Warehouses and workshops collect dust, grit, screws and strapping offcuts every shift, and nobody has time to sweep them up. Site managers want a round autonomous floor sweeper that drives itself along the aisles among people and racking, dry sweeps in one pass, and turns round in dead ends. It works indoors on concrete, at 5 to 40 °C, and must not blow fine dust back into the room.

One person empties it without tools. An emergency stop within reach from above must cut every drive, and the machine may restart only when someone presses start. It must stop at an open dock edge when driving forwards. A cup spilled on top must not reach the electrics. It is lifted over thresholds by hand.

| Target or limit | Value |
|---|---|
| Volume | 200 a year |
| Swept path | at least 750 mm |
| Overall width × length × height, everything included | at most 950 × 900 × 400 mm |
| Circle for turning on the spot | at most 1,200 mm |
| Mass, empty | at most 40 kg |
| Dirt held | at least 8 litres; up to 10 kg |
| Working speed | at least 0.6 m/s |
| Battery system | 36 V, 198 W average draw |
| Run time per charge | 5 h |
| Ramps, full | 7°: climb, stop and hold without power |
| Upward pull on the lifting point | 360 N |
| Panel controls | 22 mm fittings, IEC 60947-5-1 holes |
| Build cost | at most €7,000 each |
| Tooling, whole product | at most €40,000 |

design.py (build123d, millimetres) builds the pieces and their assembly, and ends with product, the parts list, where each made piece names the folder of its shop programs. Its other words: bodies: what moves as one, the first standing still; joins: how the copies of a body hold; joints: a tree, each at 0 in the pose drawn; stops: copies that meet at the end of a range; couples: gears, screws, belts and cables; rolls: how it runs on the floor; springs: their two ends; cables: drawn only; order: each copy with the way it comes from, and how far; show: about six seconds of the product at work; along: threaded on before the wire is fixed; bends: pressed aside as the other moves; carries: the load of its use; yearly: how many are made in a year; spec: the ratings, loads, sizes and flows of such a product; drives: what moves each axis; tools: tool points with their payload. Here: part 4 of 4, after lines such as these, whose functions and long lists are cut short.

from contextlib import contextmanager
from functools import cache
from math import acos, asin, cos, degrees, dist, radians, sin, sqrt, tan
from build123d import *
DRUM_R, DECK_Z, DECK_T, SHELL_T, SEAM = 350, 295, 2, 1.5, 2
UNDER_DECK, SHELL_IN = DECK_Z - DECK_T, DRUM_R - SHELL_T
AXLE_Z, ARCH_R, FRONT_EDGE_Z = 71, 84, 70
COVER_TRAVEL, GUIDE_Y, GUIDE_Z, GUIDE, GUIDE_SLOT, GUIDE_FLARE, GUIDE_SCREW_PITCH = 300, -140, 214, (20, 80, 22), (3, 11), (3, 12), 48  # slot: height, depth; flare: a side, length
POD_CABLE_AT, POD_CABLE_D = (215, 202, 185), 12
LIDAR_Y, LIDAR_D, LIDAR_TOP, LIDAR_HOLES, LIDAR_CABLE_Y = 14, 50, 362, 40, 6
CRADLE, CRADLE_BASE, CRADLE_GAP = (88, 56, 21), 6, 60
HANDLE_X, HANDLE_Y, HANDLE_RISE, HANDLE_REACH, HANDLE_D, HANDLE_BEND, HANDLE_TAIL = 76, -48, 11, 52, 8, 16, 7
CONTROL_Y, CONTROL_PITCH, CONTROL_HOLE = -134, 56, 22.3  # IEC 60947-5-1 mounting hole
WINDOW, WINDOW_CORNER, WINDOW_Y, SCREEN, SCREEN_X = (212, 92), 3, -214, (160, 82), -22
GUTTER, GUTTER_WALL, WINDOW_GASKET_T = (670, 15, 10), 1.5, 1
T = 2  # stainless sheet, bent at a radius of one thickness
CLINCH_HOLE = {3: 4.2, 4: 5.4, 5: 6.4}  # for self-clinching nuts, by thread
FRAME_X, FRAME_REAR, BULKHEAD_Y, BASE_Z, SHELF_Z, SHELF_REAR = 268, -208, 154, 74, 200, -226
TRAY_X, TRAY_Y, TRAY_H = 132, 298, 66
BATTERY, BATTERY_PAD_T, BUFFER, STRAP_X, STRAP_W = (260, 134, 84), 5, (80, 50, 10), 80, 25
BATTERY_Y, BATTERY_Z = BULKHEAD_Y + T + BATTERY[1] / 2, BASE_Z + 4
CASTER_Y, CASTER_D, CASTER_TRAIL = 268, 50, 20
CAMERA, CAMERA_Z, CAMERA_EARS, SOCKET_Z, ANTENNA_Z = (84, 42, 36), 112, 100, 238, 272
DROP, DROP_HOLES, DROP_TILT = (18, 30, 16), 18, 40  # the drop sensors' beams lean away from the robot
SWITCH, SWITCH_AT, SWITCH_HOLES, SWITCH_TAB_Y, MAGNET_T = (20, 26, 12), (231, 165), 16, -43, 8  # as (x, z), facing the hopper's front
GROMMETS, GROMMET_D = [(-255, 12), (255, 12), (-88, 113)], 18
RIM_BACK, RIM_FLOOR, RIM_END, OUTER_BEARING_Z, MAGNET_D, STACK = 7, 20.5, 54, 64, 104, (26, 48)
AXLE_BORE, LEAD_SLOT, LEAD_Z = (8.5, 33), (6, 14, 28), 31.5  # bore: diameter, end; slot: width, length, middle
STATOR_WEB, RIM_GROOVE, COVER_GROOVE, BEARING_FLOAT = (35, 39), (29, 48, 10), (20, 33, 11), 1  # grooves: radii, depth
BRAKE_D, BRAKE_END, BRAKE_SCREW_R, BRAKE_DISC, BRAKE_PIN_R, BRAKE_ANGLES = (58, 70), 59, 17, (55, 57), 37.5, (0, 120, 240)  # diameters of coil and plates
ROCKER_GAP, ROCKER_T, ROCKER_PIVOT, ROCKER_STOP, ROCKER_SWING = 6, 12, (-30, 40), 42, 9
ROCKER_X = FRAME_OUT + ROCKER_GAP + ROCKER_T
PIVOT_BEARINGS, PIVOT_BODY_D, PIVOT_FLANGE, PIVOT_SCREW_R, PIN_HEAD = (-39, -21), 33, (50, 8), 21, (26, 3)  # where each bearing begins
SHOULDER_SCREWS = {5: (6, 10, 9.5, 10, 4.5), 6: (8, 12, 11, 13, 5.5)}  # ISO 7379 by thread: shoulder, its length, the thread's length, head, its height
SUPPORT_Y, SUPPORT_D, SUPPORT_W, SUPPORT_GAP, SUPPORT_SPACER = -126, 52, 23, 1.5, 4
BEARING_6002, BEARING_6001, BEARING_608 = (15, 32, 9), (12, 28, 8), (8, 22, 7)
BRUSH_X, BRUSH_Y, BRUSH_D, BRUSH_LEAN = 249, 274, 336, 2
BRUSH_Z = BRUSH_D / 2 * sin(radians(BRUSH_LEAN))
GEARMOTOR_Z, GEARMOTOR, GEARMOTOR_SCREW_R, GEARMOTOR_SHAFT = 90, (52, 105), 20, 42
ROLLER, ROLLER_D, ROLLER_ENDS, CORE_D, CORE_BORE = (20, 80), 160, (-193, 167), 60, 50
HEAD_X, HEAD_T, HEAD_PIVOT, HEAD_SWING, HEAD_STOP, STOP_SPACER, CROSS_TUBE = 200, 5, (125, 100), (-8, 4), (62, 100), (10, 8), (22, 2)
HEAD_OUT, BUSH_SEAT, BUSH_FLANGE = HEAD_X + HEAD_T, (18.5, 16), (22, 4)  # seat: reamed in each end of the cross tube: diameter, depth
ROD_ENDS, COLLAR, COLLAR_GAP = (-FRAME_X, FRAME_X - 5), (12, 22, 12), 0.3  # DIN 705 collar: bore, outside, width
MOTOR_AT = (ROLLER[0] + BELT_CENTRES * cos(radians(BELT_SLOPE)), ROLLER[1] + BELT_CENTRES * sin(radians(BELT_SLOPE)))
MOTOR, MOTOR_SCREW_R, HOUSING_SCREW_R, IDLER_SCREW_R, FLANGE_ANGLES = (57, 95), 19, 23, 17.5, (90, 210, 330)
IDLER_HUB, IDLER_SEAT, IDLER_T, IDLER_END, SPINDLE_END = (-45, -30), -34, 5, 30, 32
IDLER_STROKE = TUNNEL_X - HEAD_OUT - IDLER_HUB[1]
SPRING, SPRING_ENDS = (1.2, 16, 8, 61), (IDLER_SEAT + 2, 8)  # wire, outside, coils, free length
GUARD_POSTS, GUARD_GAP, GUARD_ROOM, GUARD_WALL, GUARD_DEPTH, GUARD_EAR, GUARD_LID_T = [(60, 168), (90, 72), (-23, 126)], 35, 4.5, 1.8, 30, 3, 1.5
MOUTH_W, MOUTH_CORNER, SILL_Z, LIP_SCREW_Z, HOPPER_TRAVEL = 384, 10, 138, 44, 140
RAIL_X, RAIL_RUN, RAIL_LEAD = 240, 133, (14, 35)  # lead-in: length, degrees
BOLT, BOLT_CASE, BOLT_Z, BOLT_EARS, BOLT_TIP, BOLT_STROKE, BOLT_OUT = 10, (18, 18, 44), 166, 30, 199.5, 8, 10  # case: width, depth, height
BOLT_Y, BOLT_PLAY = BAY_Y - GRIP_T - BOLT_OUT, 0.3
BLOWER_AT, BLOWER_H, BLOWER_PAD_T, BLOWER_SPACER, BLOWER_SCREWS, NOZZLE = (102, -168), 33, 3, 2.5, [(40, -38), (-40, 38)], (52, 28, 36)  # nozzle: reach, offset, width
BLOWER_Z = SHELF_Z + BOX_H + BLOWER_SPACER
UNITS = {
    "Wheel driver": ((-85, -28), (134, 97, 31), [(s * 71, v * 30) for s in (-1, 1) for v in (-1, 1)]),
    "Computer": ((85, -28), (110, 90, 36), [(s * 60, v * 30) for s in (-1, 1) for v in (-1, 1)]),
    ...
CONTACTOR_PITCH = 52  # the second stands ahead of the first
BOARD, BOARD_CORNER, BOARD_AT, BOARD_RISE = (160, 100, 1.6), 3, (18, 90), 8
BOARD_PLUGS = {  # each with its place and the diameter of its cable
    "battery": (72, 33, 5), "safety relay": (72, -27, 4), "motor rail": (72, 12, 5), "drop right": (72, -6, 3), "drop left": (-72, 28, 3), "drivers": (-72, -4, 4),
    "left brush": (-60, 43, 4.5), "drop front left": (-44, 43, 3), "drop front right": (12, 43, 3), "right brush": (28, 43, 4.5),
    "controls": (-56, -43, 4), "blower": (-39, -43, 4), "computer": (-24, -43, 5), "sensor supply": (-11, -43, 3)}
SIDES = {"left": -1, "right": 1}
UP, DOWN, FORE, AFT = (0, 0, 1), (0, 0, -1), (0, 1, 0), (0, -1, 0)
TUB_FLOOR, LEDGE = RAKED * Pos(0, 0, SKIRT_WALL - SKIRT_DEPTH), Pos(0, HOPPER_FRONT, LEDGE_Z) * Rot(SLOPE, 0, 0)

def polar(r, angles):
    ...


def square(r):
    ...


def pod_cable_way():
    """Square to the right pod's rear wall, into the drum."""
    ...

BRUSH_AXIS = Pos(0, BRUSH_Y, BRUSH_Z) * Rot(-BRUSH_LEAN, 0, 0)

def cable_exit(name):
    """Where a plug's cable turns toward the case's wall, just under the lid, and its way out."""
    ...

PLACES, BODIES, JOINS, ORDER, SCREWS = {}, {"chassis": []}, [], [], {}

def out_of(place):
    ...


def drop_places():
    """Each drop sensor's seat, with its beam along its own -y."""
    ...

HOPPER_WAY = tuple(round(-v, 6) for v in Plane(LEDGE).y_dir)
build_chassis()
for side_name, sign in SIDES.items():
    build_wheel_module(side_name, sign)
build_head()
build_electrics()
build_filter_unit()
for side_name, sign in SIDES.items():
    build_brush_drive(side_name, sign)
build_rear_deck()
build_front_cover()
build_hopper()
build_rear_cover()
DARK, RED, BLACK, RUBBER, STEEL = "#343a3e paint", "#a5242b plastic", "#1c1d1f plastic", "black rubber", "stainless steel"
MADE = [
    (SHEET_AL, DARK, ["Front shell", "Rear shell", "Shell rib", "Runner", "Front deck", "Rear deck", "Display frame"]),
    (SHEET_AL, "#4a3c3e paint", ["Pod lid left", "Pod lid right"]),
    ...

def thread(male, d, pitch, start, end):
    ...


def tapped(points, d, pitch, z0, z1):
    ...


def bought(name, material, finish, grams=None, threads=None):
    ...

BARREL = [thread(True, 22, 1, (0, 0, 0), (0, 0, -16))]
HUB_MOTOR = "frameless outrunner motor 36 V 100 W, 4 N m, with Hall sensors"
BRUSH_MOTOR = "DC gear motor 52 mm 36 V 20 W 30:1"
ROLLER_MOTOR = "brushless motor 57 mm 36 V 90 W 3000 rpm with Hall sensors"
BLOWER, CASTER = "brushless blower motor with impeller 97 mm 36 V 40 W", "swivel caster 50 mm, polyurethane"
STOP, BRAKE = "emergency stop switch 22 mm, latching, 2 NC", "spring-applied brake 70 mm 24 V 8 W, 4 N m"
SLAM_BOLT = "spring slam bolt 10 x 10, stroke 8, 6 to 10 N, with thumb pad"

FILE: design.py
BOUGHT = {
    "Stator": bought(HUB_MOTOR, "steel", "copper", 780, tapped(polar(BRAKE_SCREW_R, BRAKE_ANGLES), 3, 0.5, *STATOR_WEB[::-1])), "Magnet ring": bought(HUB_MOTOR, "steel", "nickel", 210),
    "Brake": bought(BRAKE, "steel", "zinc steel", 260), "Brake disc": bought(BRAKE, "steel", "blackened steel", 30),
    "Wave washer": {**bought("wave washer for a 32 mm bearing seat, 0.4 thick, 2.5 high", "spring steel", "blackened steel"), "flexible": True},
    "Encoder ring": bought("magnetic pole ring 54 x 40", "steel", BLACK, 10), "Encoder head": bought("magnetic encoder read head 5 V 1024 lines", "ABS", "green plastic", 4),
    "Shaft seal": bought("radial lip seal 20 x 28 x 4", "rubber NBR", RUBBER), "Support spacer": bought("spacer 8.2 x 12 x 4", "steel", STEEL),
    "Axle key": bought("parallel key DIN 6885 5x5x16", "steel", "steel"), "Shaft key": bought("parallel key DIN 6885 4x4x10", "steel", "steel"),
    "Caster plate": bought(CASTER, "steel", "zinc steel", 80), "Caster fork": bought(CASTER, "steel", "zinc steel", 60), "Caster wheel": bought(CASTER, "PA6", BLACK, 40),
    "Gearmotor": bought(BRUSH_MOTOR, "steel", "zinc steel", 700, tapped(square(GEARMOTOR_SCREW_R), 5, 0.8, 0, 10)), "Gearmotor shaft": bought(BRUSH_MOTOR, "steel", "steel", 45),
    "Side brush": bought("side brush 336 mm, nylon bristles on a PP disc", "PA6", "#17181a plastic", 290),
    "Roller": bought("roller brush 160 x 360, nylon bristles on a PP tube", "PA6", "#26282b plastic", 580),
    "Roller motor": bought(ROLLER_MOTOR, "aluminium", "black paint", 620, tapped(square(MOTOR_SCREW_R), 4, 0.7, 0, -8)), "Roller motor rotor": bought(ROLLER_MOTOR, "steel", "steel", 230),
    "Large pulley": bought("timing pulley HTD 5M 60 teeth", "aluminium", "aluminium"),
    "Small pulley": bought("timing pulley HTD 5M 14 teeth", "aluminium", "aluminium", threads=[thread(False, 4, 0.7, (9, 0, 13.5), (4, 0, 13.5))]),
    "Belt": bought("timing belt HTD 450-5M-9", "rubber CR", RUBBER),
    "Filter": bought("pleated polyester panel filter 284 x 124 x 30 with a 3 mm foam rim and a pull tab", "felt", "white felt", 160),
    "Blower": bought(BLOWER, "PBT-GF30", BLACK, 150), "Impeller": bought(BLOWER, "PBT-GF30", BLACK, 60),
    "Battery": bought("lithium-ion battery 36 V 30 Ah with BMS protection, fused charge port and thermistor", "ABS", "#2456a6 plastic", 4700),  # 60 cells of size 21700
    "Wheel driver": bought("two-channel servo driver 36 V 2 x 15 A, CAN, with short-circuit braking and two brake outputs", "aluminium", "black paint", 420),
    "Roller driver": bought("brushless motor driver 36 V 8 A, CAN", "aluminium", "black paint", 170),
    "Computer": bought("navigation computer 12 V 15 W with inertial sensor and Wi-Fi", "aluminium", "aluminium", 380),
    "Contactor": bought("two-pole DC contactor 48 V 50 A with mirror contact, suppressed coil 12 V 1.7 W", "PBT-GF30", BLACK, 170), "Fuse holder": bought("two-way fuse holder with blade fuses 58 V, 25 A and 5 A", "PA6", "#c8641e plastic", 45),
    "Safety relay": bought("two-channel safety relay 12 V 2 W with cross-fault detection, monitored manual reset and feedback loop, 3 NO + 1 NC", "PA6", "#d8b020 plastic", 150),
    "Lidar": bought("lidar sensor 270 degrees 12 V 3 W", "PC", "#303336 plastic", 150, tapped(square(LIDAR_HOLES / sqrt(2)), 3, 0.5, 0, 7)),
    "Camera": bought("3D obstacle sensor, USB 5 V 3 W", "aluminium", "black paint", 140),
    "Drop sensor": bought("time-of-flight drop sensor 5 V", "ABS", BLACK, 12), "Antenna": bought("Wi-Fi panel antenna 22 mm", "ABS", BLACK, 25, BARREL),
    "Hopper switch": bought("two-channel coded magnetic safety switch 24 V 0.5 A, on within 8 mm", "ABS", "#d8b020 plastic", 12), "Switch magnet": bought("coded magnet for the safety switch", "ABS", "#d8b020 plastic", 15),
    "Display": bought("7 inch capacitive touch display for a bonded cover glass of up to 3 mm, USB 5 V 3 W", "glass", "#6e0f14 plastic", 190),
    "Window": bought("toughened cover glass 211 x 91 x 2, tinted", "glass", "#3c1014 tinted glass"),
    "Bolt case": bought(SLAM_BOLT, "PA6-GF30", BLACK, 20), "Bolt": bought(SLAM_BOLT, "stainless steel", STEEL, 40),
    "Rod collar": bought("shaft collar DIN 705 A 12", "steel", "zinc steel", threads=[thread(False, 6, 1, (COLLAR[1] / 2, 0, COLLAR[2] / 2), (COLLAR[0] / 2, 0, COLLAR[2] / 2))]),
    **{f"Shoulder screw M{d}": bought(f"shoulder screw ISO 7379 {shoulder} x {length}, M{d}", "steel", "blackened steel", threads=[thread(True, d, pitch, (0, 0, 0), (0, 0, -tail))])
       for pitch, (d, (shoulder, length, tail, _, _)) in zip((0.8, 1), SHOULDER_SCREWS.items())},
    "Start button": bought("push button 22 mm, 2 NO", "PC", "#2fa560 plastic", 25, BARREL), "Power button": bought("latching power switch 22 mm 48 V 5 A", "stainless steel", "chrome", 40, BARREL),
    "Stop switch": bought(STOP, "stainless steel", "chrome", 40, BARREL), "Stop mushroom": bought(STOP, "aluminium", "#b3182a plastic", 10),
    "Charging socket": bought("charging socket 22 mm 42 V 10 A with cap and two break contacts", "PA6", BLACK, 25, BARREL),
    "Panel nut": bought("panel nut M22x1", "brass", "nickel", threads=tapped([(0, 0)], 22, 1, 0, 3)),
    "Grommet": bought("diaphragm cable grommet 18 x 14", "rubber EPDM", RUBBER),
    "Guard standoff": bought("hexagon standoff M4x35", "aluminium", "aluminium", threads=[thread(True, 4, 0.7, (0, 0, 0), (0, 0, -4)), thread(False, 4, 0.7, (0, 0, GUARD_GAP), (0, 0, GUARD_GAP - 10))]),
    "Board standoff": bought("hexagon standoff M3x8", "brass", "brass", threads=[thread(True, 3, 0.5, (0, 0, 0), (0, 0, -4)), thread(False, 3, 0.5, (0, 0, BOARD_RISE), (0, 0, 1.5))]),
    "Thumb screw": bought("knurled thumb screw DIN 464 M4x8", "steel", STEEL, threads=[thread(True, 4, 0.7, (0, 0, 0), (0, 0, -8))]),
    "Rivet nut": bought("flush blind rivet nut M4", "aluminium", "aluminium", threads=tapped([(0, 0)], 4, 0.7, 0, -10)),
    "Wide washer M5": bought("washer DIN 9021 5.3 x 15 x 1.2", "steel", STEEL), "Wide washer M6": bought("washer DIN 9021 6.4 x 18 x 1.6", "steel", STEEL),
    **{f"{use} spacer": bought(f"spacer {size}", "steel", STEEL) for use, size in (("Blower", "4.3 x 8 x 2.5"), ("Peg", "4.3 x 8 x 4"), ("Rocker", "12.2 x 16 x 10"), ("Stop", "5.3 x 10 x 8"))},
    **{f"Circlip {size}": {**bought(f"internal circlip DIN 472 {size} x {t}", "spring steel", "blackened steel"), "flexible": True} for size, t in ((22, 1), (28, 1.2))},
    **{piece: bought(f"slotted spring pin ISO 8752 {size}", "stainless steel", STEEL) for piece, size in (("Handle pin", "3x16"), ("Drive pin", "5x60"), ("Brake pin", "4x16"), ("Rocker dowel", "8x20"))},
    **{f"Clinch nut M{d}": bought(f"CLINCH M{d}", "hardened stainless steel A286", STEEL) for d in CLINCH_HOLE},  # the kind that is made for stainless sheet
    "Stud M5x12": bought("STUD M5x12", "hardened stainless steel A286", STEEL),
    **{piece: {"bought": name} for piece, name in {
        "Insert": "INSERT M4x6", "Stud M3x10": "STUD M3x10", "Stud M4x15": "STUD M4x15",
        "Lock nut M3": "ISO10511 M3", "Lock nut M5": "ISO7040 M5", "Set screw M4x5": "ISO4026 M4x5",
        "Set screw M5x8": "ISO4026 M5x8", "Set screw M6x8": "ISO4026 M6x8"}.items()},
    **{f"Bearing {size} {half}": bought(f"ball bearing {size}-2RS", "steel", "steel", grams * share) for size, grams in ((608, 12), (6001, 22), (6002, 30)) for half, share in (("inner", 0.25), ("outer", 0.75))},
    **{piece: {"bought": f"{standard} M{d}x{length}", "finish": "blackened steel" if piece.startswith("Black") else STEEL} for piece, (standard, d, length) in SCREWS.items()},
}
PIECES = {**{piece: {"folder": piece.lower().replace(" ", "_"), "material": material, "finish": finish} for material, finish, names in MADE for piece in names}, **BOUGHT}
PIECES["Latch"]["flexible"] = True
for flush, finish in (("Stud M3x10", DARK), ("Stud M4x15", PIECES["Pod lid left"]["finish"])):  # pressed in before the powder coat
    PIECES[flush]["finish"] = finish


def cable(d, colour, corners, ends_on="chassis"):
    """A cable through corners, each rounded to over three diameters; its last point lies on the body ends_on."""
    points = [Vector(c) for c in corners]
    ways = [(b - a).normalized() for a, b in zip(points, points[1:])]
    through = [(points[0], ways[0])]
    for corner, a, b in zip(points[1:], ways, ways[1:]):
        reach = 3.3 * d * tan(radians(a.get_angle(b)) / 2)
        through += [(corner - a * reach, a), (corner + b * reach, b)]
    through.append((points[-1], ways[-1]))
    return {"d": d, "finish": f"{colour} rubber", "through": [[ends_on if k >= len(through) - 1 else "chassis", [round(v, 2) for v in at], [round(v, 4) for v in way]] for k, (at, way) in enumerate(through)]}


def from_board(name, colour, reach, *rest):
    """A cable that rises from its plug, leaves the board's case, runs on for reach and then through rest; an (x, y) keeps the height before it."""
    at, way = cable_exit(name)
    at += Vector(*BOARD_AT, SHELF_Z)
    corners = [(at.X, at.Y, SHELF_Z + BOARD_RISE + BOARD[2]), tuple(at), tuple(at + way * reach)]
    for point in rest:
        corners.append((*point, corners[-1][2])[:3])
    return cable(BOARD_PLUGS[name][2], colour, corners)


def terminal(unit, x, y):
    middle, case, _ = UNITS[unit]
    return middle[0] + x, middle[1] + y, SHELF_Z + case[2]


def over(start, z, *rest):
    """Corners that rise from start to z, run level through the (x, y) that follow, and end at the last point."""
    *between, end = rest
    return [start, (*start[:2], z), *[(*p, z) for p in between], (*end[:2], z), end][:None if end[2] != z else -1]


def wheel_cable(s, start):
    """Down beside the frame, and along the far side of the axle's bore, to curve out through its slot to the stator."""
    x, y, aside, slot = s * (GROMMETS[1][0] - 3), GROMMETS[1][1] - 2, (5.5 - AXLE_BORE[0]) / 2 + 0.1, s * (ROCKER_X + LEAD_Z)
    return over(start, 258, (x, y, 150)) + [(x, aside, 120), (x, aside, AXLE_Z), (slot, aside, AXLE_Z), (slot, 30, AXLE_Z)]


def into_pod(s, aside):
    """Corners that come down behind a pod and pass its hole, aside of the middle."""
    way = pod_cable_way()
    hole = Vector(POD_CABLE_AT) + way.cross(Vector(UP)) * aside
    outside, inside = hole + way * 40, hole - way * 24
    return [(s * outside.X, outside.Y), (s * outside.X, outside.Y, outside.Z), (s * inside.X, inside.Y, inside.Z)]


def brush_cable(side, s):
    corners, case = into_pod(s, -2.5), (BRUSH_AXIS * Pos(s * BRUSH_X, 0, POD_CABLE_AT[2] - BRUSH_Z)).position
    return from_board(f"{side} brush", "black", 36, *corners, case + (Vector(corners[-1]) - case).normalized() * GEARMOTOR[0] / 2)


def drop_cable(name, reach, *corners):
    return from_board(name, "grey", reach, *corners, *[(drop_places()[name] * Pos(0, DROP[1] / 2 + lead, DROP[2] / 2)).position for lead in (20, 0)])


# Rails:
#   36 V battery, 1080 Wh: a 25 A fuse feeds the two contactors, which lie in series, and a 5 A fuse the board. The charging socket goes to the pack's BMS.
#   36 V motor rail, 20 A, after the first pole of both: wheel driver (2 x 8 A peak, and both brakes, pulled in at 36 V and held chopped), roller driver (5 A peak).
#   After the second pole of both, the board's switches: each side brush (1.5 A peak) with a shunt and a slow 1 A fuse, so that a jam is seen and cut off, and the blower (1.2 A) with a 2 A fuse.
#   12 V, 2.6 A, from the board, switched by the power button: computer, lidar, safety relay, contactor coils. 5 V, 0.5 A: gate buffer and drop sensors. 3.3 V: microcontroller and CAN.
# Each wheel's cable carries its phases, Hall sensors, encoder and brake to the wheel driver; the roller motor's does the same to the roller driver. Both drivers are on the board's CAN bus.
# The stop circuit is wired to the safety relay, and does not pass the board:
#   Channels S11-S12 and S21-S22 each run through one contact of the stop button, the hopper switch and the charging socket. Any of these cuts every drive and lets the brakes close; a stuck contact or a short locks the relay out.
#   Reset S33-S34 runs through one contact of the start button and the mirror contacts of both contactors, and acts when the button is let go. Nothing restarts without it, or with a welded pole.
#   Outputs 13-14 and 23-24 each feed one contactor's coil; the board's switch in their common return can only drop them. 41-42 tells the board that the relay is off.
#   Output 33-34 precharges both motor rails through a 47 ohm PTC on the board, in 0.4 s. The board reads both rails, and lets the contactors close within 10 % of the battery's voltage.
# The drop sensors see the floor 225 ahead of the caster and outside each tyre; it backs only along its own track, and stops when the wheels' current or the inertial sensor tells of a touch.
# Display, lidar and 3D sensor report to the computer by USB.
# At the board: XT30 for the battery, JST XA for the two CAN leads, VH for motors and motor rail, XH for the rest. Plugs that are alike have one pin-out.
# Each cable holds all the cores of its unit and ends in a keyed plug. Those to the front cover and the rear deck have a tied service loop of 300, which is left out
CONTROL_Z = DECK_Z - 26
SWITCH_DROP, SWITCH_TOP = (GROMMETS[1][0] + 3, GROMMETS[1][1] + 2), (SWITCH_AT[0], SWITCH_TAB_Y - SWITCH[2] / 2, SWITCH_AT[1] + SWITCH[1] / 2)
CABLES = [
    cable(7, "red", [(120, 192, BATTERY_Z + BATTERY[2]), (120, 192, 213), (140, 164, 213), (140, 140, 213)]),  # battery to fuses
    cable(6, "red", [(0, DRUM_R - 36, SOCKET_Z), (0, 250, SOCKET_Z), (0, 250, BATTERY_Z + BATTERY[2])]),  # charging socket to battery
    from_board("battery", "red", 47, terminal("Fuse holder", -15, -3)),
    cable(6, "red", over(terminal("Fuse holder", 15, 0), 278, terminal("Contactor", -10, CONTACTOR_PITCH + 14))),
    cable(7, "red", over(terminal("Contactor", -10, CONTACTOR_PITCH - 2), 280, terminal("Contactor", -10, 2))),  # both poles, from one contactor to the other
    cable(6, "red", over(terminal("Contactor", -10, -14), 275, (200, 20), (20, 2), terminal("Wheel driver", 25, 10))),
    cable(5, "red", over(terminal("Wheel driver", -56, 35), 262, terminal("Roller driver", 8, -28))),
    from_board("safety relay", "orange", 26, (146, 63, 250), (176, -66), terminal("Safety relay", -29, 32)),
    cable(4, "orange", over(terminal("Safety relay", 25, 32), 268, (236, 40), terminal("Contactor", 14, -14))),  # coils and mirror contacts
    cable(3, "orange", over(terminal("Contactor", 14, 14), 264, terminal("Contactor", 14, CONTACTOR_PITCH - 14))),
    from_board("motor rail", "red", 60, (178, 92), (200, 92)),
    cable(3, "orange", over(terminal("Safety relay", -8, 32), 264, (184, 30), (184, 150), (60, 230, 264)) + [(6, 270, SOCKET_Z), (6, DRUM_R - 36, SOCKET_Z)]),  # the charging socket's break contacts
    from_board("drivers", "violet", 41, (-95, 50, 256), (-95, 7), terminal("Wheel driver", -10, 35)),
    cable(3, "violet", over(terminal("Wheel driver", -46, 42), 246, terminal("Roller driver", 16, -12))),
    from_board("blower", "black", 95, (10, -80, 268), (112, -90), (112, BLOWER_AT[1] + NOZZLE[1] + NOZZLE[2] / 2)),
    from_board("controls", "grey", 110, (-CONTROL_PITCH, -96, CONTROL_Z), (-CONTROL_PITCH, CONTROL_Y + 9)),
    *[cable(3, "grey", [(k * CONTROL_PITCH + 9, CONTROL_Y, CONTROL_Z), ((k + 1) * CONTROL_PITCH - 9, CONTROL_Y, CONTROL_Z)]) for k in (-1, 0)],
    from_board("computer", "grey", 38, (30, -8, 226)),
    from_board("sensor supply", "grey", 27, (3, LIDAR_Y + LIDAR_CABLE_Y, DECK_Z + CRADLE_BASE)),
    cable(3, "blue", over(terminal("Computer", -34, 20), 280, (-3, LIDAR_Y + LIDAR_CABLE_Y, DECK_Z + CRADLE_BASE))),
    cable(4, "blue", over(terminal("Computer", -44, -30), 252, (-28, -100), (-28, WINDOW_Y + 20, UNDER_DECK - WINDOW_GASKET_T - 8))),
    cable(4, "blue", over(terminal("Computer", 24, 35), 264, (30, TRAY_Y + 20, CAMERA_Z + CAMERA[2] / 2))),
    cable(3, "black", over(terminal("Computer", 44, 35), 254, (0, 250, 254)) + [(0, 285, ANTENNA_Z), (0, DRUM_R - 36, ANTENNA_Z)]),  # coaxial
    cable(3, "orange", over(terminal("Safety relay", 8, 32), 246, (*SWITCH_DROP, 189)) + [(SWITCH_DROP[0], -14, 189), (*SWITCH_TOP[:2], 189), SWITCH_TOP]),  # both contacts of the hopper switch
    cable(4, "orange", over(terminal("Safety relay", -29, 10), 250, (120, -100), (24, -100, 250)) + [(0, -108, CONTROL_Z), (0, CONTROL_Y + 9, CONTROL_Z)]),  # both stop contacts and the reset
    drop_cable("drop left", 60, (-282, 118), (-282, 105, 200)),

    drop_cable("drop right", 46, (146, 38), (282, 38), (282, 105, 200)),
    *[drop_cable(f"drop front {side}", 46, *into_pod(s, 3.5), (s * 204, 262, 170), (s * 204, 330, 150)) for side, s in SIDES.items()],
    cable(5, "black", over(terminal("Roller driver", 16, 20), 252, (*GROMMETS[2], 146)) + [(MOTOR[1] - HEAD_X, GROMMETS[2][1], 146)], "head"),
    cable(5.5, "black", wheel_cable(-1, terminal("Wheel driver", -56, 0)), "left rocker"),
    cable(5.5, "black", wheel_cable(1, terminal("Wheel driver", 25, -8)), "right rocker"),
    *[brush_cable(side, s) for side, s in SIDES.items()],
]


def hinge(name, on, at, axis=(-1, 0, 0), **more):
    return {"name": name, "type": "hinge", "on": on, "moves": name, "at": list(at), "axis": list(axis), **more}


JOINTS = [
    *[joint for side, s in SIDES.items() for joint in (
        hinge(f"{side} rocker", "chassis", (s * (ROCKER_X + (sum(PIVOT_BEARINGS) + BEARING_6001[2]) / 2), *ROCKER_PIVOT), range=[-ROCKER_SWING, ROCKER_SWING], holds_by="load"),  # the floor moves it
        hinge(f"{side} wheel", f"{side} rocker", (s * (ROCKER_X + sum(STACK) / 2), 0, AXLE_Z)),
        hinge(f"{side} support", f"{side} rocker", (s * (ROCKER_X + SUPPORT_SPACER + BEARING_608[2]), SUPPORT_Y, SUPPORT_D / 2)),
        hinge(f"{side} brush", "chassis", (BRUSH_AXIS * Pos(s * BRUSH_X, 0, GEARMOTOR_Z)).position, [s * v for v in out_of(BRUSH_AXIS)]))],
    hinge("caster fork", "chassis", (0, CASTER_Y, BASE_Z - T - 10), UP),
    hinge("caster wheel", "caster fork", (0, CASTER_Y - CASTER_TRAIL, CASTER_D / 2)),
    hinge("head", "chassis", (0, *HEAD_PIVOT), range=list(HEAD_SWING), holds_by="load"),  # it rides on its bristles
    hinge("roller", "head", (-HEAD_OUT - BEARING_6001[2], *ROLLER), (1, 0, 0)),
    {"name": "idler", "type": "slide", "on": "head", "moves": "idler", "at": [HEAD_OUT + (IDLER_T + IDLER_END) / 2, *ROLLER], "axis": [1, 0, 0], "range": [0, IDLER_STROKE]},
    hinge("idler hub", "idler", (HEAD_OUT + IDLER_SEAT - BEARING_6001[2] / 2, *ROLLER), (1, 0, 0)),
    hinge("roller rotor", "head", (-HEAD_X, *MOTOR_AT), (1, 0, 0)),
    hinge("impeller", "chassis", (*BLOWER_AT, BLOWER_Z + BLOWER_H / 2), DOWN),
    hinge("handle", "chassis", (0, HANDLE_Y, DECK_Z + HANDLE_RISE), range=[0, 90], holds_by="hand"),
    {"name": "cover", "type": "slide", "on": "chassis", "moves": "cover", "at": [0, GUIDE_Y, GUIDE_Z], "axis": list(AFT), "range": [0, COVER_TRAVEL], "comes_out": True, "holds_by": ["Latch-1", "Runner-1"]},
    {"name": "hopper", "type": "slide", "on": "chassis", "moves": "hopper", "at": list((LEDGE * Pos(0, -RAIL_RUN / 2)).position), "axis": list(HOPPER_WAY), "range": [0, HOPPER_TRAVEL], "comes_out": True,
     "holds_by": ["Bolt-1", "Keeper-1"], "after": {"cover": COVER_TRAVEL, "bolt": BOLT_STROKE}},
    {"name": "bolt", "type": "slide", "on": "hopper", "moves": "bolt", "at": [0, BOLT_Y, BOLT_Z], "axis": list(DOWN), "range": [0, BOLT_STROKE], "holds_by": ["Bolt case-1", "Bolt-1"]},
]
SWEEP = {"left brush": 1, "right brush": 1, "roller": 3, "idler hub": 3, "impeller": 6}

product = {
    "name": "RMS-01 autonomous floor sweeper",
    "yearly": 200,
    "pieces": PIECES,
    "bodies": BODIES,
    "joins": JOINS,
    "joints": JOINTS,
    "stops": [
        *[{"joint": f"{side} rocker", "at": end * ROCKER_SWING, "between": [f"Rocker dowel-{k}", f"Side frame {side}-1"]} for k, side in enumerate(SIDES, 1) for end in (-1, 1)],
        *[{"joint": "head", "at": end, "between": ["Drive side-1", "Stop spacer-1"]} for end in HEAD_SWING],
        *[{"joint": "bolt", "at": end, "between": ["Bolt-1", "Bolt case-1"]} for end in (0, BOLT_STROKE)],
        {"joint": "idler", "at": 0, "between": ["Idler hub-1", "Roller-1"]},
        {"joint": "idler", "at": IDLER_STROKE, "between": ["Idler hub-1", "Tunnel side right-1"]},
        {"joint": "handle", "at": 0, "between": ["Handle-1", "Handle block-1"]},
        {"joint": "handle", "at": 90, "between": ["Handle-1", "Handle block-1"]},
        {"joint": "hopper", "at": 0, "between": ["Hopper-1", "Hopper stop-1"]},
        {"joint": "cover", "at": 0, "between": ["Runner-1", "Cover guide-1"]},
    ],
    "couples": [{"follows": "roller rotor", "drive": "roller", "between": ["Small pulley-1", "Large pulley-1"], "belt": "Belt-1"}],
    "springs": [{"copy": "Idler spring-1", "from": ["idler", [HEAD_OUT + SPRING_ENDS[0], *ROLLER]], "to": ["head", [HEAD_OUT + SPRING_ENDS[1], *ROLLER]]}],
    "bends": [["Latch-1", "Runner-1"], ["Latch-2", "Runner-2"]],
    "rolls": {"along": list(FORE), "wheels": [["left wheel", "Tyre-1"], ["right wheel", "Tyre-2"], ["left support", "Support wheel-1"], ["right support", "Support wheel-2"], ["caster wheel", "Caster wheel-1"]]},
    "drives": [
        *[{"joint": f"{side} wheel", "by": [f"Stator-{k}", f"Magnet ring-{k}"], "rated": 4, "peak": 10, "speed": 720, "brake": True} for k, side in enumerate(SIDES, 1)],
        *[{"joint": f"{side} brush", "by": [f"Gearmotor-{k}", f"Gearmotor shaft-{k}"], "rated": 1.4, "peak": 4, "speed": 600} for k, side in enumerate(SIDES, 1)],
        {"joint": "roller", "by": ["Roller motor-1", "Roller motor rotor-1"], "rated": 1.15, "peak": 3.4, "speed": 4200},
        {"joint": "impeller", "by": ["Blower-1", "Impeller-1"], "rated": 0.04, "peak": 0.08, "speed": 39000},
    ],
    "tools": [{"on": "Hopper-1", "at": [0, -185, 80], "payload_kg": 10}],  # the dirt in the hopper, as a load at one point
    "carries": [{"on": ["Hopper-1"], "newtons": 100}],
    "cables": CABLES,
    "order": ORDER,
    "show": [
        {"move": {"roll": 500, **{joint: 720 * turns for joint, turns in SWEEP.items()}}, "seconds": 2, "steady": True},
        {"move": {"roll": 0, **{joint: 1080 * turns for joint, turns in SWEEP.items()}}, "seconds": 1.2, "steady": True},
        {"move": {"cover": COVER_TRAVEL, "handle": 90, "head": 4, "bolt": BOLT_STROKE}, "seconds": 1},
        {"move": {"hopper": 100}, "seconds": 0.7},
        {"move": {"hopper": 0}, "seconds": 0.7},
        {"move": {"cover": 0, "handle": 0, "head": 0, "bolt": 0}, "seconds": 1},
    ],
    "spec": {"grams": 32000, "volts": 36, "watts": 198, "run_hours": 5, "loads": [{"on": "Handle-1", "newtons": 360, "way": list(UP)}]},
}
